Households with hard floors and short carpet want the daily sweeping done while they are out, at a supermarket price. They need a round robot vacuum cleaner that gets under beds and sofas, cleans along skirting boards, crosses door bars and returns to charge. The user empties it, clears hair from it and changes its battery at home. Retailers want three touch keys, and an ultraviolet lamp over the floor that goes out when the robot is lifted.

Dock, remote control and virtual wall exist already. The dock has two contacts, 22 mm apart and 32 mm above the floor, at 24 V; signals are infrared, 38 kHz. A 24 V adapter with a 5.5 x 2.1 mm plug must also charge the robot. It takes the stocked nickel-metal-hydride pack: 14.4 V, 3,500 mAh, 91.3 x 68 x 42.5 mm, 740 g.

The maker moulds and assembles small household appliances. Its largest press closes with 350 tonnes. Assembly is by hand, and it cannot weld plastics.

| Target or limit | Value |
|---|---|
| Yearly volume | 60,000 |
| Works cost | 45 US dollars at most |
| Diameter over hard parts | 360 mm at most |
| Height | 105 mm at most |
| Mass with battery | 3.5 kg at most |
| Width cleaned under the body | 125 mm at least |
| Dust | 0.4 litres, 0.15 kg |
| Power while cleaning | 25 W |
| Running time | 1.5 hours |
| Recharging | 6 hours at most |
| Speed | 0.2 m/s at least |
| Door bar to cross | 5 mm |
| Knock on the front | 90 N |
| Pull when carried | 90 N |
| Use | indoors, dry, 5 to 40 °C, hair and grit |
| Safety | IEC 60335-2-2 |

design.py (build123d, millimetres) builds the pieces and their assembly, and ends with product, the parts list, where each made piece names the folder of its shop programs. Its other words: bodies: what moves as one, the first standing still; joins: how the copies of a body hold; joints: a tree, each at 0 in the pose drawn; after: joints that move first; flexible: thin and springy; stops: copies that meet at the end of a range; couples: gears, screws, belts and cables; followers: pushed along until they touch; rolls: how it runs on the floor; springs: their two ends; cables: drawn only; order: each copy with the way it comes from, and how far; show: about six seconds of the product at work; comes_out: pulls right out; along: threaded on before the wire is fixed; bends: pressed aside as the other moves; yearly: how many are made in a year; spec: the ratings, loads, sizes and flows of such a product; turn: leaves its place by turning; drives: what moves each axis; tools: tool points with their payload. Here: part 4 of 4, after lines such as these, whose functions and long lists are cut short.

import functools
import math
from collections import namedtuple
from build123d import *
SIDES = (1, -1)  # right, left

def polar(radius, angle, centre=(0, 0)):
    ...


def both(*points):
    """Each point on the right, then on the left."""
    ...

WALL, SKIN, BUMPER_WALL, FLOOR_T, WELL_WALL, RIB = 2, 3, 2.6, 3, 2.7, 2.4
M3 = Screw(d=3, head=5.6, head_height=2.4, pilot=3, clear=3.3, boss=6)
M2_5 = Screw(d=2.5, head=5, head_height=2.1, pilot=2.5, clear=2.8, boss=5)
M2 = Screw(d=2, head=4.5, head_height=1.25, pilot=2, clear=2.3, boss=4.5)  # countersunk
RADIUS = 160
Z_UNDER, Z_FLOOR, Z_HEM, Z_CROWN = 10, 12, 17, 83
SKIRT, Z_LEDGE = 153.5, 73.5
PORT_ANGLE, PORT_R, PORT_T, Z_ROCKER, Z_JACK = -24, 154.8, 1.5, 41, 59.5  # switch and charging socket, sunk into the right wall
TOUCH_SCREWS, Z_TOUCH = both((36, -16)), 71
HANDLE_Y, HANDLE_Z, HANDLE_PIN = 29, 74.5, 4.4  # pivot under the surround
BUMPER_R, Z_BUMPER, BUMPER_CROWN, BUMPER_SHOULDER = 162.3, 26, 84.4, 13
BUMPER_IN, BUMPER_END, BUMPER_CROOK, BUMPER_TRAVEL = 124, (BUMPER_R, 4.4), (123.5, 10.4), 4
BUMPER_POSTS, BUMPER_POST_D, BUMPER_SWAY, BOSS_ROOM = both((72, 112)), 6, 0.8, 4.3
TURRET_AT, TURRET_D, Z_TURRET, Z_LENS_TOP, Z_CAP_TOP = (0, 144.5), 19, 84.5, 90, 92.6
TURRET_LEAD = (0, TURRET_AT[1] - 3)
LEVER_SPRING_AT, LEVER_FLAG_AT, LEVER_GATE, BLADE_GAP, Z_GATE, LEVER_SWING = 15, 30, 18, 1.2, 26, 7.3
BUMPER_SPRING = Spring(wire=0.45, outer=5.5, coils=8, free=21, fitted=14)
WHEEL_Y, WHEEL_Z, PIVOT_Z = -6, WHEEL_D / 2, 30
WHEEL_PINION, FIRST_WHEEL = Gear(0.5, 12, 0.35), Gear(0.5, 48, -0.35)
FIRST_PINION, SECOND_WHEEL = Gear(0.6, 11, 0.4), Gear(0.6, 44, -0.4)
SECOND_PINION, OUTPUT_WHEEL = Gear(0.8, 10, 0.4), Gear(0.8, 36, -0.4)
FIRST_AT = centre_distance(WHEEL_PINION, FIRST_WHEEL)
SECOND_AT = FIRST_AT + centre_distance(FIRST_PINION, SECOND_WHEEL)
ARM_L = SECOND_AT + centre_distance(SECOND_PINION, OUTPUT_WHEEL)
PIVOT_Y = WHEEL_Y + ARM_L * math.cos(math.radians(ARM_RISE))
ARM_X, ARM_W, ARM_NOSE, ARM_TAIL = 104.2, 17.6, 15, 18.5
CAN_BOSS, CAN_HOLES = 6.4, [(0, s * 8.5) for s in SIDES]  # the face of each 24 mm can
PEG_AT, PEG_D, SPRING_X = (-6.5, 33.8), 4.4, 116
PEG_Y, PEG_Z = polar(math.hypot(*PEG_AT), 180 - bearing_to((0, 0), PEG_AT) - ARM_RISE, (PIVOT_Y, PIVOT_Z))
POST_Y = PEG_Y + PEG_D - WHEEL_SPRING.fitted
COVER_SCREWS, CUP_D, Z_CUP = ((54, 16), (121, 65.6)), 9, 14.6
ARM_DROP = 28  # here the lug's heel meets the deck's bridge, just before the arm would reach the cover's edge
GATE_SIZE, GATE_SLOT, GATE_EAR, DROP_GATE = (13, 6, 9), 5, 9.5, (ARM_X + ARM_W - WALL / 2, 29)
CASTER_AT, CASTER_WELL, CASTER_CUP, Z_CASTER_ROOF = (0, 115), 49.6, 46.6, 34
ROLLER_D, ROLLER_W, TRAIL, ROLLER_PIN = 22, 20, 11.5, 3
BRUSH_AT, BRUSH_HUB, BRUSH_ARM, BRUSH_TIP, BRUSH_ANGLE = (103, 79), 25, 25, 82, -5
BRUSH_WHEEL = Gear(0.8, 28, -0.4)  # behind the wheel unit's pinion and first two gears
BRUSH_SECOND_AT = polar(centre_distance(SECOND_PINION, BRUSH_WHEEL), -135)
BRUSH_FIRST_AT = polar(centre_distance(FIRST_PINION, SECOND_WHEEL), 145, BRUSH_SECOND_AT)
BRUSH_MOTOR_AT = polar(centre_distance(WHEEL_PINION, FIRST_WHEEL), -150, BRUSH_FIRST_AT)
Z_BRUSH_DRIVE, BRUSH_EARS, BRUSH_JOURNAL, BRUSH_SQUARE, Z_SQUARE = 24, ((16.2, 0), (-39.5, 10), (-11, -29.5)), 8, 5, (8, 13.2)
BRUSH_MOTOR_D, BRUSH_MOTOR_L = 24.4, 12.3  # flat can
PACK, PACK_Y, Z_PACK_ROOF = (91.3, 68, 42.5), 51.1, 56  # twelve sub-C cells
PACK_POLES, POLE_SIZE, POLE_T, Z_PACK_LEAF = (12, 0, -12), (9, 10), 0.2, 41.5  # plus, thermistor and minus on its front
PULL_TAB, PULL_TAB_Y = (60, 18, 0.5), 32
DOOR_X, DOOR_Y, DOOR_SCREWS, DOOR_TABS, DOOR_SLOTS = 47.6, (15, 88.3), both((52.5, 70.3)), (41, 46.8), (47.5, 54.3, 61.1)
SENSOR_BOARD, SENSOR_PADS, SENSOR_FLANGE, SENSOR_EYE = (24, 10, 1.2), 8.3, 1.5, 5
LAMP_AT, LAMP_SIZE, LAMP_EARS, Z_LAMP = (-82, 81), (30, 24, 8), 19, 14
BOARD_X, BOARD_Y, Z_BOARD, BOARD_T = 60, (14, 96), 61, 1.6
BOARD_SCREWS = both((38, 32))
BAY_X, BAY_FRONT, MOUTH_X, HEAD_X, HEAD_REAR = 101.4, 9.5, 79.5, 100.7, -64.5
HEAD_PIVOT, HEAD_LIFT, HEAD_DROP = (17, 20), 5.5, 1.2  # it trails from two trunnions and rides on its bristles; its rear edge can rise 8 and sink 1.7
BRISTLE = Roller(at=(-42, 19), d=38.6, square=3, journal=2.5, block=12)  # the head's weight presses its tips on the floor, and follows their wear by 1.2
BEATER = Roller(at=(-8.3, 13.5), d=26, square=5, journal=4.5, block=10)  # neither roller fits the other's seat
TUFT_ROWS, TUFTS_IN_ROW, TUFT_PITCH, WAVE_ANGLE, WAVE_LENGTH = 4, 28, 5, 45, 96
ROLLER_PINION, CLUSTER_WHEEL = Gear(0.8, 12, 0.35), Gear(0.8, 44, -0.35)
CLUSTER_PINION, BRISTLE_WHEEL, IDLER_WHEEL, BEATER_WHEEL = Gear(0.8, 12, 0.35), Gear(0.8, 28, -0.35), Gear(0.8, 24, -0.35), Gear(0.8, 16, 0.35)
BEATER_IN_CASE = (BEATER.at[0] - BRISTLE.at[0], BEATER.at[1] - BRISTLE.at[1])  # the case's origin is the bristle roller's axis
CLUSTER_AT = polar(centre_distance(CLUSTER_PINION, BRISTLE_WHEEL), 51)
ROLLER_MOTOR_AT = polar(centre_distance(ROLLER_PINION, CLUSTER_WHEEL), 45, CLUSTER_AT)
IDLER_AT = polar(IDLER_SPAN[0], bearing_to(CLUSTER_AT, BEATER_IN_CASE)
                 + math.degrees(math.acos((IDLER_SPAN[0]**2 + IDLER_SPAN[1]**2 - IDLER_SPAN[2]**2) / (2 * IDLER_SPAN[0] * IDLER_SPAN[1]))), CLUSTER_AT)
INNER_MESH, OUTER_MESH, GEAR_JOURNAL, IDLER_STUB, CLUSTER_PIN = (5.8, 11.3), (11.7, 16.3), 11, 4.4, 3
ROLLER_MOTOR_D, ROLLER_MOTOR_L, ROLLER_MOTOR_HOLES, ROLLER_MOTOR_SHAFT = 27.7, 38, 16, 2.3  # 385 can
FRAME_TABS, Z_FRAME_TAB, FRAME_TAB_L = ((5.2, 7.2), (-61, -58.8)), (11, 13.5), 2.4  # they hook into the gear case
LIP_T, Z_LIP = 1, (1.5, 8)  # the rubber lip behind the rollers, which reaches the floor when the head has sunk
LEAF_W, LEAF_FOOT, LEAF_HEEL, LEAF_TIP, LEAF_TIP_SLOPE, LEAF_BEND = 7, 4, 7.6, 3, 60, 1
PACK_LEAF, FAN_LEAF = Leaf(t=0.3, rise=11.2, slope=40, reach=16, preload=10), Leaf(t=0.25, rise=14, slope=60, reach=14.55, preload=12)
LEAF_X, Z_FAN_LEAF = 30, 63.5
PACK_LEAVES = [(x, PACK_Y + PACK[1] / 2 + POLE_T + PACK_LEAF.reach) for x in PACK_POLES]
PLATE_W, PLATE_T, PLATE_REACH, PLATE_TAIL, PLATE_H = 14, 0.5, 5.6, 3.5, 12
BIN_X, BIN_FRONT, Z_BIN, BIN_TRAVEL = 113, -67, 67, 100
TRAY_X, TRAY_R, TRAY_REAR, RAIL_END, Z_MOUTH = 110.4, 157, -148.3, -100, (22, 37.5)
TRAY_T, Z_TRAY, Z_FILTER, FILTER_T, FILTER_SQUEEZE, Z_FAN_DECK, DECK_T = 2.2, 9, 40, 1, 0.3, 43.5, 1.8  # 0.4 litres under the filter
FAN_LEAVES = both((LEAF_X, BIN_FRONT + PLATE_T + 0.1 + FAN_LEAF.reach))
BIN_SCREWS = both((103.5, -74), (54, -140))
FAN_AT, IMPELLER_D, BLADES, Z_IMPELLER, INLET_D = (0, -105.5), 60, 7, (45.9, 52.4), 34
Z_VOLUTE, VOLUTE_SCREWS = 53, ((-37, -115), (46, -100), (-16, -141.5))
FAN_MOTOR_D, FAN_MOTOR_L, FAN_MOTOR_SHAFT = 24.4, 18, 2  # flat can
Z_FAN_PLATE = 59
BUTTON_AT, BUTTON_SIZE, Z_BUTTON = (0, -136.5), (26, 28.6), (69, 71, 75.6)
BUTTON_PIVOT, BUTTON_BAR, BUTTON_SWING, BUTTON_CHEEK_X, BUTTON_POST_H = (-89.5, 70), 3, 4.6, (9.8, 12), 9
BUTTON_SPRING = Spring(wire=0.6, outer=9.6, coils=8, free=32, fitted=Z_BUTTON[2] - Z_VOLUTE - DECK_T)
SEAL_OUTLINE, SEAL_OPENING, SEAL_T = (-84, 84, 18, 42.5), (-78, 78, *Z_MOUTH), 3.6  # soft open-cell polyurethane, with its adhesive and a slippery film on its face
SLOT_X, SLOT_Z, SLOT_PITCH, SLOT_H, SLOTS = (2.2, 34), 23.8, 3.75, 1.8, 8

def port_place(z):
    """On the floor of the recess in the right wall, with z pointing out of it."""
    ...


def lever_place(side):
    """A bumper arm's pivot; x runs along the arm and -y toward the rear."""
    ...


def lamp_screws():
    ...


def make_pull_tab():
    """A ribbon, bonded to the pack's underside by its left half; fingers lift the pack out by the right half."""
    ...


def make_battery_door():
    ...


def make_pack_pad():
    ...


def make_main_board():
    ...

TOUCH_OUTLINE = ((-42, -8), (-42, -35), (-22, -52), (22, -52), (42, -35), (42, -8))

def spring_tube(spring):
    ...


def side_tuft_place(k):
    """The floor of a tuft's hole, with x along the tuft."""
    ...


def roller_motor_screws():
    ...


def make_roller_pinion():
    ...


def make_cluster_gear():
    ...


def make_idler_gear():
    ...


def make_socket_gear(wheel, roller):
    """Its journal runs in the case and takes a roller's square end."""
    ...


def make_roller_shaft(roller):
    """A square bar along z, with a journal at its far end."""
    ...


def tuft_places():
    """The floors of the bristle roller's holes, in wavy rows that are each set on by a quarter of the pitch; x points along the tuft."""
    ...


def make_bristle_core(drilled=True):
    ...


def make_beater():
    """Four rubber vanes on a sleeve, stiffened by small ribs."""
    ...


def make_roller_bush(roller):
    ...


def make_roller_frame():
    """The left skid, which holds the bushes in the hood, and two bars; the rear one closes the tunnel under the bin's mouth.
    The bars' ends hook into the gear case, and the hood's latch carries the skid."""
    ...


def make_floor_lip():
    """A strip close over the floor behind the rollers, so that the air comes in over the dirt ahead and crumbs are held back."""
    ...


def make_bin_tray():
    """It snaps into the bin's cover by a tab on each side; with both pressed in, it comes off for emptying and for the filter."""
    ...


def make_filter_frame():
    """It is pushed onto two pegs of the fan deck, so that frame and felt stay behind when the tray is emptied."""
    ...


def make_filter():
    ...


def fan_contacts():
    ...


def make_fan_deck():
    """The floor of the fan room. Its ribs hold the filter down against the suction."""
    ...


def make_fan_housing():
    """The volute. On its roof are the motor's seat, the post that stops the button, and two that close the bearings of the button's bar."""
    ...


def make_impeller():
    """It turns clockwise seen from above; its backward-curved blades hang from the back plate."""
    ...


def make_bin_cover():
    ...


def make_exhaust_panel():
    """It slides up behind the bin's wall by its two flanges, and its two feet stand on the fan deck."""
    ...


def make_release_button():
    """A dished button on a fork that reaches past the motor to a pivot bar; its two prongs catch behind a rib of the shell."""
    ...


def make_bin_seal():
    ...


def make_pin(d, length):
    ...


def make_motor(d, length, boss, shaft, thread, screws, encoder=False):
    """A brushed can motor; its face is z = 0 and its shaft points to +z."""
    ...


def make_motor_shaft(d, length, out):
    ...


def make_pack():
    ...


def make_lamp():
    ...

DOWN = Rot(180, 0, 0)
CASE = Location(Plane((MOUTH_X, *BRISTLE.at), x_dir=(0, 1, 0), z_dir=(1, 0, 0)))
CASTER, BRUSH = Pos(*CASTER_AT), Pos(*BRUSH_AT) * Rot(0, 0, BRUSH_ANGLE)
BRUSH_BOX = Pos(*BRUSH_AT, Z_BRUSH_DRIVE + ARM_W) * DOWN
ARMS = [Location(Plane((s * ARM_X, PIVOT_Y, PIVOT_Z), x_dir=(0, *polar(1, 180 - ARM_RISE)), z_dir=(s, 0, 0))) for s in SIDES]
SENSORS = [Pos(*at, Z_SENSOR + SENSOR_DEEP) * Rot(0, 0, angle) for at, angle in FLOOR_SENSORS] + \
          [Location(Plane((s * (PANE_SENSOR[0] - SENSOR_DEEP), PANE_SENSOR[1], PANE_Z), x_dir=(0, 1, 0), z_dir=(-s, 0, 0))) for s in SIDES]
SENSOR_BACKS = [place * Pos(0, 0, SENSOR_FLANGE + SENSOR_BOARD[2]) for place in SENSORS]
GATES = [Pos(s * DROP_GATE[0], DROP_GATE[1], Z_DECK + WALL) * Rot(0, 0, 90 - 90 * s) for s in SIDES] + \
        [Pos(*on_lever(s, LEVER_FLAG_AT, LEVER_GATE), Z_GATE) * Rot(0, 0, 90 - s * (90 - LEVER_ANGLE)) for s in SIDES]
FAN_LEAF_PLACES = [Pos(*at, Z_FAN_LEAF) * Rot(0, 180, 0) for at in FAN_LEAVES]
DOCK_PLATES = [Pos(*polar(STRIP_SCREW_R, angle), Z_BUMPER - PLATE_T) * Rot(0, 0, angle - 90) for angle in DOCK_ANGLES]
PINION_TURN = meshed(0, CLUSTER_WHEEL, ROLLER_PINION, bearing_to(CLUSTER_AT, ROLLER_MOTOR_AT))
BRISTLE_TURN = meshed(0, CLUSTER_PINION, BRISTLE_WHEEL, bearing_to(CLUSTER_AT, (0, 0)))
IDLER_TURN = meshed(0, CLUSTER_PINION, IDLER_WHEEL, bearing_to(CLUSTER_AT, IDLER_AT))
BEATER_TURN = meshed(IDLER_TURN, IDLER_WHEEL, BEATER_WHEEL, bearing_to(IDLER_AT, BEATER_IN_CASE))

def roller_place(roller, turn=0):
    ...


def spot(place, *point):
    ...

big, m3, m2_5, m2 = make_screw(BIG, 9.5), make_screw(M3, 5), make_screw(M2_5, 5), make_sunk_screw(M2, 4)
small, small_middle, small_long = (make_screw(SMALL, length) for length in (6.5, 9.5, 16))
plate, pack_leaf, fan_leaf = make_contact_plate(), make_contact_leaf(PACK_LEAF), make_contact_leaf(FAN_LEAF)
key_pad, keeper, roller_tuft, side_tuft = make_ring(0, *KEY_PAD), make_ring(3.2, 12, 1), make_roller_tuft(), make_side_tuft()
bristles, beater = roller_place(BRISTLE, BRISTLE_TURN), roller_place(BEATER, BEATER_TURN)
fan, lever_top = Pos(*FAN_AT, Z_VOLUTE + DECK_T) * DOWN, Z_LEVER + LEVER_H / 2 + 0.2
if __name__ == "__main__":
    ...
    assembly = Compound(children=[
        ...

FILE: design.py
        CASE * Pos(*ROLLER_MOTOR_AT) * make_motor_shaft(ROLLER_MOTOR_SHAFT, ROLLER_MOTOR_L, OUTER_MESH[1]),  # Roller motor rotor-1
        *[CASE * Pos(*at, WALL) * m2_5 for at in roller_motor_screws()],  # Roller motor screw
        CASE * Pos(*ROLLER_MOTOR_AT) * Rot(0, 0, PINION_TURN) * make_roller_pinion(),  # Roller pinion-1
        CASE * Pos(*CLUSTER_AT, 1.2) * make_pin(CLUSTER_PIN, 16),  # Cluster pin-1
        CASE * Pos(*CLUSTER_AT) * make_cluster_gear(),  # Cluster gear-1
        CASE * Pos(*IDLER_AT) * Rot(0, 0, IDLER_TURN) * make_idler_gear(),  # Idler gear-1
        CASE * Rot(0, 0, BRISTLE_TURN) * make_socket_gear(BRISTLE_WHEEL, BRISTLE),  # Bristle gear-1
        CASE * Pos(*BEATER_IN_CASE) * Rot(0, 0, BEATER_TURN) * make_socket_gear(BEATER_WHEEL, BEATER),  # Beater gear-1
        bristles * make_roller_shaft(BRISTLE),  # Bristle shaft-1
        beater * make_roller_shaft(BEATER),  # Beater shaft-1
        bristles * make_bristle_core(),  # Bristle core-1
        *[bristles * place * roller_tuft for place in tuft_places()],  # Roller tuft
        beater * make_beater(),  # Beater-1
        roller_place(BRISTLE) * make_roller_bush(BRISTLE),  # Bristle bush-1
        roller_place(BEATER) * make_roller_bush(BEATER),  # Beater bush-1
        make_roller_frame(),  # Roller frame-1
        Pos(0, HEAD_REAR + LIP_T, 0) * Rot(90, 0, 0) * make_floor_lip(),  # Floor lip-1
        *[Pos(*at, Z_PACK_LEAF) * pack_leaf for at in PACK_LEAVES],  # Contact leaf
        *[Pos(*at, Z_PACK_LEAF + PACK_LEAF.t) * small for at in PACK_LEAVES],  # Leaf screw
        *[place * fan_leaf for place in FAN_LEAF_PLACES],  # Fan leaf
        *[place * Pos(0, 0, FAN_LEAF.t) * small for place in FAN_LEAF_PLACES],  # Fan leaf screw

        make_bin_tray(),  # Bin tray-1
        make_filter_frame(),  # Filter frame-1
        Pos(0, 0, Z_FILTER) * make_filter(),  # Filter-1
        make_fan_deck(),  # Fan deck-1
        make_fan_housing(),  # Fan housing-1
        *[Pos(*at, Z_VOLUTE + DECK_T) * small for at in VOLUTE_SCREWS],  # Fan housing screw
        fan * make_motor(FAN_MOTOR_D, FAN_MOTOR_L, CAN_BOSS, FAN_MOTOR_SHAFT, M2, CAN_HOLES),  # Fan motor-1
        *[fan * Pos(*at, DECK_T) * m2 for at in CAN_HOLES],  # Fan motor screw
        fan * make_motor_shaft(FAN_MOTOR_SHAFT, FAN_MOTOR_L, 8.4),  # Fan motor rotor-1
        Pos(*FAN_AT) * make_impeller(),  # Impeller-1
        *[Pos(*at, Z_FAN_PLATE + PLATE_T) * Rot(0, 180, 0) * plate for at in fan_contacts()],  # Fan contact
        *[Pos(*at, Z_FAN_PLATE + PLATE_T) * small for at in fan_contacts()],  # Fan contact screw
        make_bin_cover(),  # Bin cover-1
        make_exhaust_panel(),  # Exhaust panel-1
        make_release_button(),  # Release button-1
        Pos(*BUTTON_AT, Z_VOLUTE + DECK_T) * spring_tube(BUTTON_SPRING),  # Button spring-1
        *[Pos(*at, Z_FAN_DECK) * DOWN * big for at in BIN_SCREWS],  # Bin screw
        Pos(0, BIN_FRONT + SEAL_T - 0.15, 0) * Rot(90, 0, 0) * make_bin_seal(),  # Bin seal-1

        Pos(0, 0, Z_BOARD) * make_main_board(),  # Main board-1
        *[Pos(*at, Z_BOARD + BOARD_T) * small for at in BOARD_SCREWS],  # Main board screw
        Pos(0, 0, Z_FLOOR) * make_pack(),  # Battery-1
        Pos(0, PACK_Y, Z_PACK_ROOF - 2) * make_pack_pad(),  # Battery pad-1
        Pos(0, PULL_TAB_Y, Z_FLOOR - PULL_TAB[2]) * make_pull_tab(),  # Battery tab-1
        make_battery_door(),  # Battery door-1
        *[Pos(*at, Z_CUP - WALL) * DOWN * big for at in DOOR_SCREWS],  # Door screw
        Pos(*LAMP_AT, Z_LAMP) * make_lamp(),  # UV lamp-1
        *[Pos(*at, Z_LAMP + LAMP_SIZE[2]) * small for at in lamp_screws()],  # Lamp screw
    ])


# Wiring

# The main board's sockets: edge, place along it, pins. Only sockets with the same pin-out take the same plug.
PLUGS = {"right wheel": ("right", PIVOT_Y, 6), "right drop gate": ("right", 57, 4), "right side sensor": ("right", 67, 3), "right wall sensor": ("right", 76, 3), "side brush": ("right", 84.5, 2),
         "left wheel": ("left", PIVOT_Y, 6), "left drop gate": ("left", 57, 4), "left side sensor": ("left", 67, 3), "left wall sensor": ("left", 76, 3), "lamp": ("left", 84.5, 2),
         "right bumper gate": ("front", 45, 4), "right front sensor": ("front", 34, 3), "turret": ("front", 18, 4), "battery": ("front", 0, 3), "dock": ("front", -18, 5),
         "left front sensor": ("front", -34, 3), "left bumper gate": ("front", -45, 4),
         "switch": ("rear", -50, 4), "socket": ("rear", -35, 5), "keys": ("rear", -19, 5), "fan": ("rear", 0, 2), "rollers": ("rear", 22, 2)}
Z_PLUG = Z_BOARD + BOARD_T + 2.6
XH_PITCH = 2.5  # JST XH, the power leads' series
WHEEL_LEAD_END = (69.1, PIVOT_Y, PIVOT_Z + 13)  # the socket on the motor's encoder
WHEEL_LOOP_X, WHEEL_LOOP_Y, Z_WHEEL_LOOP = (78.5, 63), (13, 22), 56.6  # out and back; its rear, and where it starts to hang free; its lower run
KEY_LOOP = ((8, Z_PLUG), (8, 38), (-18, 38), (-28, 54), (-20, 59), (-12, 46), (0, 46), (0, Z_TOUCH - 2.6), (TOUCH_OUTLINE[0][1], Z_TOUCH - 2.6))


def plug(name, out=0):
    """The mouth of a socket, or a point so far in front of it."""
    edge, along, _ = PLUGS[name]
    return {"right": (BOARD_X + out, along), "left": (-BOARD_X - out, along), "front": (along, BOARD_Y[1] + out), "rear": (along, BOARD_Y[0] - out)}[edge] + (Z_PLUG,)


def lead(d, colours, corners, end="frame", start="frame", flat=False):
    """Wires of those colours, bundled or side by side, along straight runs with bends of three diameters and more. The last run rides on the body end."""
    points, colours = [Vector(p) for p in corners], colours.split()
    ways = [(b - a).normalized() for a, b in zip(points, points[1:])]
    count, across = len(colours), ways[0].cross(Vector(0, 0, 1)).normalized()
    places = [((k - (count - 1) / 2) * d, 0) if flat or count < 3 else polar(d / math.sqrt(3), 90 + 120 * k) for k in range(count)]
    radius = 3.15 * d + max(math.hypot(*place) for place in places) * (not flat)
    marks = [(points[0], ways[0], across)]
    for corner, before, after in zip(points[1:], ways, ways[1:]):
        angle = before.get_angle(after)
        reach, turned = radius * math.tan(math.radians(angle) / 2), across.rotate(Axis((0, 0, 0), before.cross(after)), angle)
        marks += [(corner - before * reach, before, across), (corner + after * reach, after, turned)]
        across = turned
    marks = [m for m, n in zip(marks, marks[1:] + [(points[-1],)]) if (n[0] - m[0]).length > 1 or m is marks[0]] + [(points[-1], ways[-1], across)]
    return [{"d": d, "finish": colour + " plastic",
             "through": [[end if k == len(marks) - 1 else start, [round(v, 2) for v in at + side * a + side.cross(way) * b], [round(v, 3) for v in way]] for k, (at, way, side) in enumerate(marks)]}
            for colour, (a, b) in zip(colours, places)]


def drop_to(place, *point, above=16):
    """The last two corners of a cable that comes straight onto a point."""
    return [spot(place, *point[:2], point[2] + above), spot(place, *point)]


def wheel_lead(s, name):
    """It lies in a slack loop behind its plug, which takes up the arm's swing, and hangs free from there through the deck to the motor."""
    (out, back), (rear, free), (x, y, z) = WHEEL_LOOP_X, WHEEL_LOOP_Y, WHEEL_LEAD_END
    [wire] = lead(2.8, "black", [plug(name + " wheel"), (s * out, PIVOT_Y, Z_PLUG), (s * out, rear, Z_PLUG), (s * back, rear, Z_WHEEL_LOOP), (s * back, free, Z_WHEEL_LOOP)])
    wire["through"].append([name + " arm", [s * x, round(y, 2), z], [0, 0, -1]])
    return wire


def side_leads(k, name):
    s = SIDES[k]
    return [wheel_lead(s, name),
            *lead(0.8, "red blue black", [plug(name + " drop gate"), plug(name + " drop gate", 38), (s * 102, DROP_GATE[1], 54), spot(GATES[k], -GATE_SIZE[0] / 2, 0, 4.3)]),
            *lead(0.8, "red white black", [plug(name + " side sensor"), plug(name + " side sensor", 14), (s * 118, 68, 62), *drop_to(SENSOR_BACKS[2 + k], SENSOR_PADS, 0, 0)]),
            *lead(0.8, "red orange black", [plug(name + " wall sensor"), plug(name + " wall sensor", 26), (s * 86, 104, 61), (s * 108, 96, 60),
                                            *drop_to(SENSOR_BACKS[4 + k], SENSOR_PADS, 0, 0, above=13)], "bumper"),
            *lead(0.8, "red blue black", [plug(name + " bumper gate"), plug(name + " bumper gate", 10), *drop_to(GATES[2 + k], -4, 0, GATE_SIZE[2])]),
            *lead(0.8, "red white black", [plug(name + " front sensor"), plug(name + " front sensor", 18), *drop_to(SENSOR_BACKS[k], SENSOR_PADS, 0, 0, above=26)]),
            *lead(1.2, "red" if s > 0 else "black", [*(Vector(plug("dock", out)) + (s * XH_PITCH, 0, 0) for out in (0, 16)), (s * 11, 143.6, 50), (s * 11, 143.6, Z_BUMPER + 0.5),
                                                   spot(DOCK_PLATES[k], 0, -PLATE_TAIL + 0.5, PLATE_T + 0.5)], "bumper"),
            *lead(1.4, "black" if s > 0 else "red", [Vector(plug("fan")) + (s, 0, 0), Vector(plug("fan", 8)) + (s, 0, 0), (s * 4, -20, 61), (s * LEAF_X, -32, 59),
                                                   *((s * LEAF_X, FAN_LEAVES[k][1] + LEAF_FOOT + out, Z_FAN_LEAF - 1) for out in (6, 0))]),
            *lead(1.4, "black" if s > 0 else "red", [(s * LEAF_X, fan_contacts()[0][1] - PLATE_TAIL, Z_FAN_PLATE + 1), (s * LEAF_X, FAN_AT[1], 63.5), (s * FAN_MOTOR_D / 2, FAN_AT[1], 63.8)], "bin", "bin")]


# Rails. Pack, 14.4 V NiMH 3.5 Ah, with its thermistor -> three leaves -> 5 A fuse -> rocker switch -> +14V4 (1.7 A running, 4 A with the rollers stalled).
#   Dock contacts and socket, 24 V -> diodes -> step-down charger, which the controller pulses and holds at 0.8 A -> diode -> sense resistor -> pack, with the rocker on or off.
#   +14V4 or the charger's input -> diodes -> AP63205 step-down converter -> +5V (0.1 A). It shuts off under 11 V, so the pack is not run flat, and the dock always starts it.
# Wheel motors: a DRV8870 bridge each, pulsed down to 12 V and limited to 1 A, which is the gears' peak torque; motor and two-channel encoder share a six-wire lead.
# At a stall: roller motor (2.5 A), fan (1.4 A, through the leaves and the bin's contacts), UV lamp (0.1 A): a MOSFET each, over one shunt; side brush (0.4 A): a MOSFET and a shunt of its own.
# Four floor sensors, two wall sensors, both shunts, the thermistor and the pack's voltage: analogue inputs.
# Two bumper gates, two wheel-drop gates and the turret's receiver: a digital input and three wires each.
# The dock contacts' wires are soldered on under shrink tube, which is left out
# The controller's program, the dock, the remote control and the virtual wall are left out
# Keys: the touch board, on a flat cable. Four lamps show running, charging, UV and fault. There is no brake and no stop button: the rocker cuts the drives.
# Either dropped wheel cuts lamp and rollers without the controller, which stops the other motors.
# The leads of shell and bumper are long enough to be plugged in with these held 100 above their place.
cables = [*side_leads(0, "right"), *side_leads(1, "left"),
          *lead(1.1, "red black", [plug("side brush"), plug("side brush", 12), (BOARD_X + 12, PLUGS["side brush"][1], Z_BRUSH_DRIVE + ARM_W + BRUSH_MOTOR_L)]),
          *lead(1.1, "yellow black", [plug("lamp"), (LAMP_AT[0], PLUGS["lamp"][1], Z_PLUG), (LAMP_AT[0], PLUGS["lamp"][1], Z_LAMP + LAMP_SIZE[2])]),
          *(wire for colour, (x, y) in zip(("red", "white", "black"), PACK_LEAVES)
            for wire in lead(1.5, colour, [(x / 5, BOARD_Y[1], Z_PLUG), (x / 5, y + 8, Z_PLUG), (x, y + 8, Z_PACK_LEAF + 1.1), (x, y + 3, Z_PACK_LEAF + 1.1)])),
          *lead(0.8, "red orange black", [plug("turret"), plug("turret", 7), (24, 104, 42), (24, 130, 42), (24, 130, 52), (24, 112, 52), (24, 112, 62),
                                          (*TURRET_LEAD, 64), (*TURRET_LEAD, Z_TURRET - 4)], "bumper"),
          *lead(1.5, "red brown", [plug("switch"), plug("switch", 50), (104, -36, 64), *drop_to(port_place(Z_ROCKER), 0, 0, -17.1, above=-15)]),
          *lead(1.2, "red black", [plug("socket"), plug("socket", 45), (105, -31, 66), *drop_to(port_place(Z_JACK), 0, 0, -13, above=-20)]),
          *lead(1, "red white white white black", [plug("keys"), *((PLUGS["keys"][1], y, z) for y, z in KEY_LOOP)], flat=True),
          *lead(1.4, "red black", [plug("rollers"), plug("rollers", 12), *drop_to(CASE, ROLLER_MOTOR_AT[0], ROLLER_MOTOR_AT[1] + 7, -ROLLER_MOTOR_L, above=-19)], "head")]


# Product

def copies(name, count, first=1):
    return [f"{name}-{k}" for k in range(first, first + count)]


def made(name, material, finish, **more):
    return {name: {"folder": name.lower().replace(" ", "_"), "material": material, "finish": finish, **more}}


def screws(size, *names):
    return {name: {"bought": size, "finish": "zinc steel"} for name in names}


def tapped(size, pitch, centres):
    """The holes in a motor's face."""
    return [{"male": False, "d": size.d, "pitch": pitch, "from": [*at, 0], "to": [*at, -4]} for at in centres]


def put(names, way=None, travel=30, **more):
    names = [names] if isinstance(names, str) else names
    return {"put": names, **({"from": [round(v, 4) for v in way], "travel": travel} if way else {}), **more}


def group(name, *steps):
    return {"group": name, "steps": list(steps)}


def way_of(place, *direction):
    return tuple(Vector(spot(place, *direction)) - place.position)


def hinge(name, on, at, axis=(1, 0, 0), **more):
    return {"name": name, "type": "hinge", "on": on, "moves": name, "at": list(at), "axis": list(axis), **more}


def mesh(follows, drive, own, other, between):
    return {"follows": follows, "drive": drive, "ratio": -other.teeth / own.teeth, "between": between}


UP, BELOW, LEFT, RIGHT, BEHIND = (0, 0, 1), (0, 0, -1), (-1, 0, 0), (1, 0, 0), (0, -1, 0)
BLACK, MATT, GREY, IVORY = "#1d1b20 gloss plastic", "#262629 plastic", "#b4b6b0 plastic", "#efece2 plastic"
POM, NAMES = "acetal (POM)", ("right", "left")
WHEEL_MOTOR = "370 brushed motor 12 V 2.5 W, 4000 rpm, 6 mN m, knurled shaft, with two-channel magnetic encoder"
ROLLER_MOTOR = "385 brushed motor 14.4 V 7.6 W, 7300 rpm, 10 mN m, knurled shaft"
FAN_MOTOR = "flat brushed motor 24 x 18, 14.4 V 4.4 W, 14000 rpm, 3 mN m, knurled shaft"
BRUSH_MOTOR = "flat brushed motor 24 x 12, 14.4 V 1.1 W, 8000 rpm, 1.3 mN m, knurled shaft"
TUFTS = copies("Roller tuft", TUFT_ROWS * TUFTS_IN_ROW)


def wheel_unit(k):
    """Bodies, joints, joins, couples and steps of one side."""
    s, side, n = SIDES[k], NAMES[k], k + 1
    one = lambda name: f"{name}-{n}"
    inner, outer, out, inward = one("Inner arm case"), f"{side.title()} outer arm case-1", (s, 0, 0), (-s, 0, 0)
    pins, bushes = copies("Gear pin", 2, 2 * k + 1), copies("Axle bush", 2, 2 * k + 1)
    motor_screws, arm_screws = copies("Wheel motor screw", 2, 2 * k + 1), copies("Arm screw", 3, 3 * k + 1)
    arm, wheel, second, first, rotor = (f"{side} {name}" for name in ("arm", "wheel", "second gear", "first gear", "wheel rotor"))
    return {"bodies": {arm: [inner, outer, one("Wheel motor"), *pins, *bushes, *motor_screws, *arm_screws],
                       wheel: [one("Wheel hub"), one("Tyre"), one("Axle"), one("Output gear")],
                       second: [one("Second gear")], first: [one("First gear")], rotor: [one("Wheel motor rotor"), one("Wheel pinion")]},
            "joints": [hinge(arm, "frame", spot(ARMS[k], 0, 0, 0), range=[0, ARM_DROP], lifted=True), hinge(wheel, arm, spot(ARMS[k], ARM_L, 0, ARM_W)),
                       hinge(second, arm, spot(ARMS[k], SECOND_AT, 0, 9)), hinge(first, arm, spot(ARMS[k], FIRST_AT, 0, 9)), hinge(rotor, arm, spot(ARMS[k], 0, 0, 0))],
            "joins": [[pins[0], inner, "press"], [pins[1], inner, "press"], [bushes[0], inner, "press"], [bushes[1], outer, "press"],
                      [one("Wheel pinion"), one("Wheel motor rotor"), "press"], [one("Output gear"), one("Axle"), "press"], [one("Wheel hub"), one("Axle"), "press"],
                      [one("Tyre"), one("Wheel hub"), "overmould"]],
            "couples": [mesh(second, wheel, SECOND_PINION, OUTPUT_WHEEL, [one("Second gear"), one("Output gear")]),
                        mesh(first, second, FIRST_PINION, SECOND_WHEEL, [one("First gear"), one("Second gear")]),
                        mesh(rotor, first, WHEEL_PINION, FIRST_WHEEL, [one("Wheel pinion"), one("First gear")])],
            "stops": [{"joint": arm, "at": 0, "between": [inner, "Chassis-1"]}, {"joint": arm, "at": ARM_DROP, "between": [outer, "Chassis-1"]}],
            "springs": [{"copy": one("Wheel spring"), "from": ["frame", [s * SPRING_X, POST_Y - PEG_D / 2, PEG_Z]], "to": [arm, [s * SPRING_X, PEG_Y + PEG_D / 2, PEG_Z]]}],
            "drives": [{"joint": wheel, "by": [one("Wheel motor"), one("Wheel motor rotor")], "rated": 0.25, "peak": 0.9, "speed": 415}],
            "order": [group(side + " axle", put(one("Axle")), put(one("Output gear"), out)),
                      group(side + " outer case", put(outer), put(bushes[1], inward, 20)),
                      group(side + " tyred wheel", put(one("Wheel hub")), put(one("Tyre"), out)),
                      group(side + " unit", put(inner), put([one("Wheel motor"), one("Wheel motor rotor")], inward), put(motor_screws, out), put([*pins, bushes[0], one("Wheel pinion")], out),
                            put(one("First gear"), out), put(one("Second gear"), out), put(f"@{side} axle", out), put(f"@{side} outer case", out, 40), put(arm_screws, out),
                            put(f"@{side} tyred wheel", out))]}


units = [wheel_unit(0), wheel_unit(1)]
of_units = lambda key: [item for unit in units for item in unit[key]]

product = {
    "name": "Robot vacuum cleaner",
    "yearly": 60000,
    "pieces": {
        **made("Chassis", "ABS", GREY), **made("Top shell", "ABS", BLACK), **made("Surround", "ABS", "#302e33 plastic"), **made("Handle", "PC", BLACK),
        **made("Touch window", "acrylic", "#8e8b85 gloss plastic"), **made("Bumper", "ABS", BLACK), **made("Bumper strip", "ABS", GREY),
        # The panes are polished, tinted grey and clear to infrared, and the bin's tray is translucent; their finishes say only the colour
        **made("Side window", "PC", "#c9cbd0 plastic"), **made("Turret lens", "PC", "clear"), **made("Turret cap", "ABS", "#3a383d gloss plastic"),
        **made("Bumper arm", POM, IVORY), **made("Bumper spring", "spring steel", "steel"),
        **made("Sensor holder", "ABS", "#101014 plastic"), **made("Wall sensor holder", "ABS", "#101014 plastic"),
        **made("Inner arm case", "ABS", GREY), **made("Right outer arm case", "ABS", GREY), **made("Left outer arm case", "ABS", GREY),
        **made("Wheel pinion", POM, IVORY), **made("First gear", "PA6", IVORY), **made("Second gear", POM, IVORY), **made("Output gear", "PA6-GF30", IVORY),
        **made("Axle", "cold-heading steel C10C", "nickel"), **made("Wheel hub", "PA6", MATT), **made("Tyre", "TPE", "black rubber"), **made("Wheel spring", "spring steel", "steel"),
        **made("Right motor cover", "ABS", GREY), **made("Left motor cover", "ABS", GREY), **made("Battery door", "ABS", GREY),
        **made("Battery pad", "foam", "black foam"), **made("Battery tab", "fabric", "black fabric"),
        **made("Caster cup", POM, MATT), **made("Caster roller", "PA6", MATT), **made("Caster stem", "cold-heading steel C10C", "nickel"), **made("Side brush hub", "PP", MATT),
        **made("Brush gear base", POM, MATT), **made("Brush gear case", "ABS", MATT), **made("Brush gear", "PA6", IVORY),
        **made("Brush hood", "ABS", MATT), **made("Gear case", "PA6", GREY), **made("Gear cover", "ABS", GREY), **made("Roller frame", "ABS", GREY), **made("Floor lip", "rubber", "black rubber"),
        **made("Roller pinion", POM, IVORY), **made("Cluster gear", "PA6", IVORY), **made("Idler gear", POM, IVORY), **made("Bristle gear", POM, IVORY), **made("Beater gear", POM, IVORY),
        **made("Bristle shaft", "stainless steel 303", "stainless steel"), **made("Bristle core", "PP", MATT), **made("Bristle bush", POM, MATT),
        **made("Beater shaft", "stainless steel 303", "stainless steel"), **made("Beater", "TPE", "black rubber"), **made("Beater bush", POM, MATT),
        **made("Contact leaf", "phosphor bronze", "nickel", flexible=True), **made("Fan leaf", "phosphor bronze", "nickel", flexible=True),
        **{name: made("Contact plate", "brass C260", "nickel")["Contact plate"] for name in ("Dock contact", "Fan contact")},
        **made("Bin tray", "PC", "#c4c6c2 plastic"), **made("Filter frame", "PP", "#d2404c plastic"), **made("Filter", "felt", "white felt"), **made("Fan deck", "ABS", MATT),
        **made("Fan housing", "ABS", MATT), **made("Impeller", "PA6-GF30", IVORY), **made("Bin cover", "ABS", MATT), **made("Exhaust panel", "ABS", MATT),
        **made("Release button", "PC", BLACK), **made("Button spring", "spring steel", "steel"), **made("Bin seal", "foam", "black foam"),
        **made("Main board", "FR4", "green"), **made("Touch board", "FR4", "green"), **made("Sensor board", "FR4", "green"),
        "Wheel motor": {"bought": WHEEL_MOTOR, "finish": "zinc steel", "grams": 58, "threads": tapped(M3, 0.5, CAN_HOLES)},
        "Wheel motor rotor": {"bought": WHEEL_MOTOR, "finish": "steel", "grams": 0.9},
        "Roller motor": {"bought": ROLLER_MOTOR, "finish": "zinc steel", "grams": 82, "threads": tapped(M2_5, 0.45, both((ROLLER_MOTOR_HOLES / 2, 0)))},
        "Roller motor rotor": {"bought": ROLLER_MOTOR, "finish": "steel", "grams": 1.7},
        "Fan motor": {"bought": FAN_MOTOR, "finish": "zinc steel", "grams": 32, "threads": tapped(M2, 0.4, CAN_HOLES)},
        "Fan motor rotor": {"bought": FAN_MOTOR, "finish": "steel", "grams": 0.6},
        "Brush motor": {"bought": BRUSH_MOTOR, "finish": "zinc steel", "grams": 22, "threads": tapped(M2, 0.4, CAN_HOLES)},
        "Brush motor rotor": {"bought": BRUSH_MOTOR, "finish": "steel", "grams": 0.4},
        "Battery": {"bought": "NiMH pack 14.4 V 3500 mAh, 12 sub-C cells, with contact plates, keying groove, thermistor and thermal fuse", "finish": "#2f8f4e plastic", "grams": 740},
        "UV lamp": {"bought": "UV-C lamp module 14.4 V 1 W with driver", "finish": "white plastic", "grams": 9},
        "Light gate": {"bought": "slotted optical switch 5 V, 5 mm slot, with resistor and locating peg", "finish": "black plastic", "grams": 1},
        "Infrared receiver": {"bought": "infrared receiver module 38 kHz 5 V", "finish": "black plastic", "grams": 1},
        "Lead sleeve": {"bought": "rubber strain-relief sleeve, bore 1.8", "material": "rubber", "finish": "black rubber", "grams": 0.1},
        "Key pad": {"bought": "conductive foam pad 12 x 6.4 as fitted, 8 free, self-adhesive", "material": "foam", "finish": "grey foam", "grams": 0.1},
        "Power switch": {"bought": "SWITCH rocker", "finish": "black plastic"}, "Charging socket": {"bought": "JACK 5.5x2.1", "finish": "black plastic"},
        "Socket nut": {"bought": "ISO4035 M8x1"}, "Caster clip": {"bought": "DIN6799 4"}, "Arm washer": {"bought": "wide washer 2.7 x 8 x 0.8, DIN 9021", "material": "steel", "grams": 0.3},
        "Trunnion washer": {"bought": "wide washer 3.2 x 12 x 1", "material": "steel", "finish": "zinc steel", "grams": 0.8},
        "Gear pin": {"bought": "ISO2338 2x16"}, "Cluster pin": {"bought": "ISO2338 3x16"}, "Caster pin": {"bought": "grooved pin 3 x 26, ISO 8740", "material": "steel", "finish": "zinc steel", "grams": 1.4},
        "Axle bush": {"bought": "oiled sintered bronze bush 5 x 8 x 4", "material": "sintered bronze", "finish": "bronze", "grams": 0.9},
        "Roller tuft": {"bought": "tuft of nylon bristles 0.2 x 16.5", "material": "PA6", "finish": "black plastic", "grams": 0.05, "flexible": True},
        "Side brush tuft": {"bought": "tuft of nylon bristles 0.25 x 66", "material": "PA6", "finish": "white plastic", "grams": 0.4, "flexible": True},
        **screws("TAPPING 2.2x6.5", "Touch board screw", "Surround screw", "Bumper arm screw", "Gate screw", "Sensor screw", "Leaf screw", "Fan leaf screw", "Fan housing screw",
                 "Fan contact screw", "Main board screw", "Lamp screw", "Side brush screw"),

        **screws("TAPPING 2.2x9.5", "Strip screw", "Gear cover screw", "Brush drive screw"), **screws("TAPPING 2.2x16", "Arm screw"),
        **screws("TAPPING 2.9x9.5", "Shell screw", "Cover screw", "Hood screw", "Gear case screw", "Door screw", "Bin screw"), **screws("TAPPING 2.9x13", "Front shell screw"),
        # The motors' screws have a nylon locking patch.
        **screws("ISO7045 M3x5", "Wheel motor screw"), **screws("ISO7045 M2.5x5", "Roller motor screw"), **screws("ISO10642 M2x4", "Brush motor screw", "Fan motor screw"),
    },
    "bodies": {
        "frame": ["Chassis-1"], **units[0]["bodies"], **units[1]["bodies"],
        "caster": ["Caster cup-1", "Caster stem-1", "Caster clip-1", "Caster pin-1"], "caster roller": ["Caster roller-1"],
        "side brush": ["Brush gear-1", "Side brush hub-1", "Side brush screw-1", *copies("Side brush tuft", 3)],
        "brush second gear": ["Second gear-3"], "brush first gear": ["First gear-3"], "brush rotor": ["Brush motor rotor-1", "Wheel pinion-3"],
        "head": ["Brush hood-1", "Gear case-1", "Gear cover-1", "Roller motor-1", "Cluster pin-1", "Roller frame-1", "Floor lip-1", "Bristle bush-1", "Beater bush-1",
                 *copies("Gear case screw", 2), *copies("Gear cover screw", 3), *copies("Roller motor screw", 2)],
        "bristle roller": ["Bristle shaft-1", "Bristle core-1", "Bristle gear-1", *TUFTS], "beater": ["Beater shaft-1", "Beater-1", "Beater gear-1"],
        "cluster gear": ["Cluster gear-1"], "idler": ["Idler gear-1"], "roller rotor": ["Roller motor rotor-1", "Roller pinion-1"],
        "bumper": ["Bumper-1", "Bumper strip-1", "Turret lens-1", "Turret cap-1", "Infrared receiver-1", *copies("Strip screw", 8), *copies("Dock contact", 2),
                   *copies("Side window", 2), *copies("Lead sleeve", 3), *copies("Wall sensor holder", 2), *copies("Sensor board", 2, 5), *copies("Sensor screw", 2, 5)],
        "right bumper arm": ["Bumper arm-1"], "left bumper arm": ["Bumper arm-2"], "handle": ["Handle-1"],
        "bin": ["Bin cover-1", "Bin tray-1", "Filter frame-1", "Filter-1", "Fan deck-1", "Fan housing-1", "Fan motor-1", "Exhaust panel-1", "Bin seal-1", "Button spring-1",
                *copies("Fan motor screw", 2), *copies("Fan housing screw", 3), *copies("Fan contact", 2), *copies("Fan contact screw", 2), *copies("Bin screw", 4)],
        "fan": ["Fan motor rotor-1", "Impeller-1"], "release button": ["Release button-1"],
    },
    "joins": [
        *of_units("joins"), ["Touch window-1", "Surround-1", "glue"], *([pad_name, "Touch board-1", "glue"] for pad_name in copies("Key pad", 3)),
        ["Power switch-1", "Top shell-1", "snap"], ["Battery pad-1", "Chassis-1", "glue"], ["Battery tab-1", "Battery-1", "glue"], ["Bin seal-1", "Bin tray-1", "glue"],
        *([name, "Chassis-1", "glue"] for name in copies("Sensor holder", 4)),
        *([f"Wall sensor holder-{k}", f"Side window-{k}", "glue"] for k in (1, 2)), *([name, "Bumper-1", "glue"] for name in copies("Side window", 2)),
        ["Turret lens-1", "Bumper-1", "glue"], ["Turret cap-1", "Turret lens-1", "glue"], ["Infrared receiver-1", "Turret lens-1", "glue"],
        *([f"Lead sleeve-{k}", name, "glue"] for k, name in enumerate(("Sensor board-5", "Sensor board-6", "Infrared receiver-1"), 1)),
        ["Caster stem-1", "Caster cup-1", "press"], ["Caster pin-1", "Caster cup-1", "press"], ["Caster clip-1", "Caster stem-1", "snap"],
        # Each tuft is folded and driven into its hole with a wire staple
        *([name, "Side brush hub-1", "press"] for name in copies("Side brush tuft", 3)), *([name, "Bristle core-1", "press"] for name in TUFTS),
        ["Bristle core-1", "Bristle shaft-1", "overmould"], ["Beater-1", "Beater shaft-1", "overmould"],
        ["Roller frame-1", "Brush hood-1", "snap"], ["Floor lip-1", "Roller frame-1", "glue"],
        ["Gear pin-5", "Brush gear base-1", "press"], ["Gear pin-6", "Brush gear base-1", "press"], ["Wheel pinion-3", "Brush motor rotor-1", "press"],
        ["Cluster pin-1", "Gear case-1", "press"], ["Roller pinion-1", "Roller motor rotor-1", "press"],
        ["Bin tray-1", "Bin cover-1", "snap"], ["Filter frame-1", "Fan deck-1", "press"], ["Impeller-1", "Fan motor rotor-1", "press"],
    ],
    "joints": [
        *of_units("joints"),
        hinge("caster", "frame", (*CASTER_AT, Z_CASTER_ROOF), UP), hinge("caster roller", "caster", spot(CASTER, 0, -TRAIL, ROLLER_D / 2)),
        hinge("side brush", "frame", (*BRUSH_AT, Z_BRUSH_DRIVE), UP), hinge("brush second gear", "frame", spot(BRUSH_BOX, *BRUSH_SECOND_AT, 9), UP),
        hinge("brush first gear", "frame", spot(BRUSH_BOX, *BRUSH_FIRST_AT, 9), UP), hinge("brush rotor", "frame", spot(BRUSH_BOX, *BRUSH_MOTOR_AT, 0), UP),
        hinge("head", "frame", (0, *HEAD_PIVOT), LEFT, range=[-HEAD_DROP, HEAD_LIFT], holds_by="load", lifted=True),  # the floor carries it; it falls to its stop when the robot is lifted
        hinge("bristle roller", "head", (0, *BRISTLE.at)), hinge("cluster gear", "head", spot(CASE, *CLUSTER_AT, 9)), hinge("roller rotor", "head", spot(CASE, *ROLLER_MOTOR_AT, 0)),
        hinge("idler", "head", spot(CASE, *IDLER_AT, 9)), hinge("beater", "head", (0, *BEATER.at)),
        {"name": "bumper", "type": "turn-slide", "on": "frame", "moves": "bumper", "at": [0, BUMPER_POSTS[0][1], Z_LEDGE], "axis": list(BEHIND), "about": list(UP),
         "range": {"slide": [0, BUMPER_TRAVEL], "turn": [-BUMPER_SWAY, BUMPER_SWAY]}, "after": {"bumper.slide": BUMPER_TRAVEL / 2}},
        *(hinge(side + " bumper arm", "frame", spot(lever_place(s), 0, 0, 0), (0, 0, -s), range=[0, LEVER_SWING]) for s, side in zip(SIDES, NAMES)),
        hinge("handle", "frame", (0, HANDLE_Y, HANDLE_Z), range=[0, 90], holds_by="hand"),
        {"name": "bin", "type": "slide", "on": "frame", "moves": "bin", "at": [0, BIN_FRONT, Z_HEM], "axis": list(BEHIND), "range": [0, BIN_TRAVEL],
         "comes_out": True, "after": {"release button": BUTTON_SWING}},
        hinge("release button", "bin", (0, *BUTTON_PIVOT), range=[0, BUTTON_SWING]),
        hinge("fan", "bin", (*FAN_AT, Z_VOLUTE), UP),
    ],
    "stops": [
        *of_units("stops"),
        *({"joint": "bumper.slide", "at": at, "between": ["Bumper-1", "Top shell-1"]} for at in (0, BUMPER_TRAVEL)),
        {"joint": "handle", "at": 0, "between": ["Handle-1", "Top shell-1"]}, {"joint": "handle", "at": 90, "between": ["Handle-1", "Surround-1"]},
        *({"joint": "head", "at": at, "between": ["Brush hood-1", "Chassis-1"]} for at in (-HEAD_DROP, HEAD_LIFT)),
        {"joint": "bin", "at": 0, "between": ["Bin cover-1", "Chassis-1"]},
        {"joint": "release button", "at": 0, "between": ["Release button-1", "Bin cover-1"]},
        {"joint": "release button", "at": BUTTON_SWING, "between": ["Release button-1", "Fan housing-1"]},
    ],
    "couples": [
        *of_units("couples"),
        mesh("brush second gear", "side brush", SECOND_PINION, BRUSH_WHEEL, ["Second gear-3", "Brush gear-1"]),
        mesh("brush first gear", "brush second gear", FIRST_PINION, SECOND_WHEEL, ["First gear-3", "Second gear-3"]),
        mesh("brush rotor", "brush first gear", WHEEL_PINION, FIRST_WHEEL, ["Wheel pinion-3", "First gear-3"]),
        mesh("cluster gear", "bristle roller", CLUSTER_PINION, BRISTLE_WHEEL, ["Cluster gear-1", "Bristle gear-1"]),
        mesh("roller rotor", "cluster gear", ROLLER_PINION, CLUSTER_WHEEL, ["Roller pinion-1", "Cluster gear-1"]),
        mesh("idler", "cluster gear", IDLER_WHEEL, CLUSTER_PINION, ["Idler gear-1", "Cluster gear-1"]),
        mesh("beater", "idler", BEATER_WHEEL, IDLER_WHEEL, ["Beater gear-1", "Idler gear-1"]),
    ],
    "followers": [{"joint": side + " bumper arm", "between": [f"Bumper arm-{k + 1}", "Bumper-1"], "toward": -1} for k, side in enumerate(NAMES)],
    "springs": [
        *of_units("springs"),
        *({"copy": f"Bumper spring-{k + 1}", "from": ["frame", spot(lever_place(s), LEVER_SPRING_AT, -1.5 - BUMPER_SPRING.fitted, 0)],
           "to": [NAMES[k] + " bumper arm", spot(lever_place(s), LEVER_SPRING_AT, -1.5, 0)]} for k, s in enumerate(SIDES)),
        {"copy": "Button spring-1", "from": ["bin", [*BUTTON_AT, Z_VOLUTE + DECK_T]], "to": ["release button", [*BUTTON_AT, Z_BUTTON[2]]]},
    ],
    "bends": [[f"Fan leaf-{k}", f"Fan contact-{k}"] for k in (1, 2)] + [[name, "Tyre-1"] for name in copies("Side brush tuft", 3)] +
             [["Bin seal-1", name] for name in ("Brush hood-1", "Gear case-1")],
    "drives": [
        *of_units("drives"),
        {"joint": "bristle roller", "by": ["Roller motor-1", "Roller motor rotor-1"], "rated": 0.06, "peak": 0.25, "speed": 5100},
        {"joint": "side brush", "by": ["Brush motor-1", "Brush motor rotor-1"], "rated": 0.04, "peak": 0.12, "speed": 1070},
        {"joint": "fan", "by": ["Fan motor-1", "Fan motor rotor-1"], "rated": 0.003, "peak": 0.012, "speed": 84000},
    ],
    "tools": [{"on": "Bin tray-1", "at": [*FAN_AT, Z_TRAY + WALL], "payload_kg": 0.15}],  # 0.4 litres of dust
    "rolls": {"along": [0, 1, 0], "wheels": [["right wheel", "Tyre-1"], ["left wheel", "Tyre-2"], ["caster roller", "Caster roller-1"]]},
    "cables": cables,
    "order": [
        *of_units("order"),
        *(group(f"sensor {k + 1}", put(holder_name), put(f"Sensor board-{k + 1}", way_of(place, 0, 0, 1)), put(f"Sensor screw-{k + 1}", way_of(place, 0, 0, 1)))
          for k, (holder_name, place) in enumerate(zip(copies("Sensor holder", 4) + copies("Wall sensor holder", 2), SENSORS))),
        group("caster", put("Caster cup-1"), put("Caster stem-1", UP), put("Caster roller-1", BELOW), put("Caster pin-1", RIGHT, 45)),
        group("gearbox", put("Gear case-1"), put(["Roller motor-1", "Roller motor rotor-1"], LEFT), put(copies("Roller motor screw", 2), RIGHT),
              put(["Cluster pin-1", "Bristle gear-1", "Beater gear-1", "Roller pinion-1"], RIGHT), put("Idler gear-1", RIGHT), put("Cluster gear-1", RIGHT), put("Gear cover-1", RIGHT),
              put(copies("Gear cover screw", 3), RIGHT)),
        group("head", put("Brush hood-1"), put("@gearbox", RIGHT, 70), put(copies("Gear case screw", 2), UP, 40)),
        group("roller frame", put("Roller frame-1"), put("Floor lip-1", BEHIND)),
        group("panel", put("Surround-1"), put("Touch window-1", UP), put(copies("Key pad", 3), BELOW), put("Touch board-1", BELOW), put(copies("Touch board screw", 2), BELOW)),
        group("turret", put("Turret lens-1"), put("Turret cap-1", UP), put("Infrared receiver-1", BELOW), put("Lead sleeve-3", BELOW)),
        group("bumper", put("Bumper-1"), put("@turret", UP), put("Side window-1", LEFT), put("Side window-2", RIGHT), put("@sensor 5", LEFT), put("@sensor 6", RIGHT),
              put("Lead sleeve-1", LEFT), put("Lead sleeve-2", RIGHT)),
        group("top", put("Top shell-1"), put("Handle-1", UP, 40), put("@panel", UP), put(copies("Surround screw", 4), BELOW, 70),
              put(["Power switch-1", "Charging socket-1"], way_of(port_place(0), 0, 0, 1)), put("Socket nut-1", way_of(port_place(0), 0, 0, -1), 20), put("@bumper", UP, 80)),
        group("strip", put("Bumper strip-1"), put(copies("Dock contact", 2), UP)),
        # Tyres, bristle core and beater are moulded in place round their inserts
        group("bristle roller", put("Bristle shaft-1"), put("Bristle core-1", LEFT, 175),
              *(put(name, way_of(roller_place(BRISTLE, BRISTLE_TURN) * place, 1, 0, 0), 20) for name, place in zip(TUFTS, tuft_places())), put("Bristle bush-1", LEFT)),
        group("beater", put("Beater shaft-1"), put("Beater-1", LEFT, 175), put("Beater bush-1", LEFT)),
        group("side brush", put("Side brush hub-1"), *(put(f"Side brush tuft-{k + 1}", way_of(BRUSH * side_tuft_place(k), 1, 0, 0), 20) for k in range(3))),
        group("brush motor", put("Brush gear case-1"), put(["Brush motor-1", "Brush motor rotor-1"], UP), put(copies("Brush motor screw", 2), BELOW), put("Wheel pinion-3", BELOW)),
        group("brush gearbox", put("Brush gear base-1"), put(["Gear pin-5", "Gear pin-6", "Brush gear-1"], UP, 40), put("Second gear-3", UP), put("First gear-3", UP), put("@brush motor", UP)),
        group("blower", put("Fan housing-1"), put(["Fan motor-1", "Fan motor rotor-1"], UP), put(copies("Fan motor screw", 2), BELOW), put("Impeller-1", BELOW)),
        group("fan deck", put("Fan deck-1"), put("@blower", UP), put(copies("Fan housing screw", 3), UP), put(copies("Fan contact", 2), UP), put(copies("Fan contact screw", 2), UP)),
        group("battery", put("Battery-1"), put("Battery tab-1", BELOW)),
        group("bin", put("Bin cover-1"), put("Release button-1", BELOW, 70), put("Button spring-1", BELOW, 70), put("Exhaust panel-1", BELOW, 60), put("@fan deck", BELOW, 70),
              put(copies("Bin screw", 4), BELOW, 60), put("Filter-1", BELOW, 50), put("Filter frame-1", BELOW, 50), put("Bin tray-1", BELOW, 50), put("Bin seal-1", (0, 1, 0))),
        put("Chassis-1"),
        put([f"@sensor {k}" for k in (1, 2, 3, 4)] + ["UV lamp-1", *copies("Light gate", 4), *copies("Bumper arm", 2)], UP, 60),
        put("@brush gearbox", UP, 70), put(copies("Arm washer", 2), UP, 40),
        put([*copies("Lamp screw", 2), *copies("Gate screw", 4), *copies("Bumper arm screw", 2), *copies("Brush drive screw", 3)], UP, 60),
        put(copies("Bumper spring", 2), UP, 40), put("@caster", BELOW, 50), put("Caster clip-1", LEFT, 15),
        put(copies("Contact leaf", 3), UP), put(copies("Leaf screw", 3), UP), put(copies("Fan leaf", 2), BELOW, 70), put(copies("Fan leaf screw", 2), BELOW, 70),
        put("@right unit", BELOW, 80), put("@left unit", BELOW, 80), put(["Right motor cover-1", "Left motor cover-1"], BELOW), put(copies("Cover screw", 4), BELOW),
        put(copies("Wheel spring", 2), UP),
        put("@head", path=[[0, 0, 3.8], [0, -14, 0], [0, 0, -80]]), put(copies("Trunnion washer", 2), UP, 50), put(copies("Hood screw", 2), UP, 50),
        put("@bristle roller", path=[[-6.3, 0, 0], [0, 0, -50]]), put("@beater", path=[[-6.3, 0, 0], [0, 0, -50]]),
        put("@roller frame", turn={"at": [MOUTH_X, 0, Z_FRAME_TAB[0]], "axis": [0, 1, 0], "angle": -6}, path=[[-2.8, 0, -0.3], [0, 0, -30]]),
        put("@bin", BEHIND, 120), put("Main board-1", UP), put(copies("Main board screw", 2), UP),
        # The strip lies in the assembly nest while the dock wires are laid into their notches and plugged in.
        put("@strip", BELOW), put("@top", UP, 100), put(copies("Shell screw", 2) + copies("Front shell screw", 2), BELOW, 80), put(copies("Strip screw", 8), BELOW),
        put("Battery pad-1", BELOW, 60), put("@battery", BELOW, 60),
        put("Battery door-1", turn={"at": [0, DOOR_Y[0], Z_FLOOR + 0.1], "axis": [1, 0, 0], "angle": -8}, path=[[0, 2.3, -0.3], [0, 0, -30]]), put(copies("Door screw", 2), BELOW),
        put("@side brush", BELOW), put("Side brush screw-1", BELOW),
    ],
    "show": [
        {"move": {"roll": 260, "side brush": 1080, "bristle roller": 1440, "fan": -3600}, "seconds": 2.5, "steady": True},
        {"move": {"bumper.slide": BUMPER_TRAVEL, "head": HEAD_LIFT}, "seconds": 0.3},
        {"move": {"roll": 0, "bumper.slide": 0, "head": 0, "caster": 180, "side brush": 1800, "bristle roller": 2520, "fan": -6120}, "seconds": 1.8},
        {"move": {"release button": BUTTON_SWING}, "seconds": 0.3}, {"move": {"bin": BIN_TRAVEL / 2}, "seconds": 0.7}, {"move": {"bin": 0}, "seconds": 0.7},
        {"move": {"release button": 0, "handle": 90}, "seconds": 0.8},
    ],
    # The handle bears three times the weight, pulled straight away from its pivot as when it is raised.
    "spec": {"grams": 3000, "volts": 14.4, "watts": 25, "run_hours": 1.5, "loads": [{"joint": "bumper.slide", "newtons": 90}, {"on": "Handle-1", "newtons": 90, "way": [0, 1, 0]}],
             "flows": [{"of": "air", "bar": 0.01, "in": [0, BIN_FRONT - 1, sum(Z_MOUTH) / 2], "out": [sum(SLOT_X) / 2, 2.5 - RADIUS, SLOT_Z + 6 * SLOT_PITCH]}]},
}
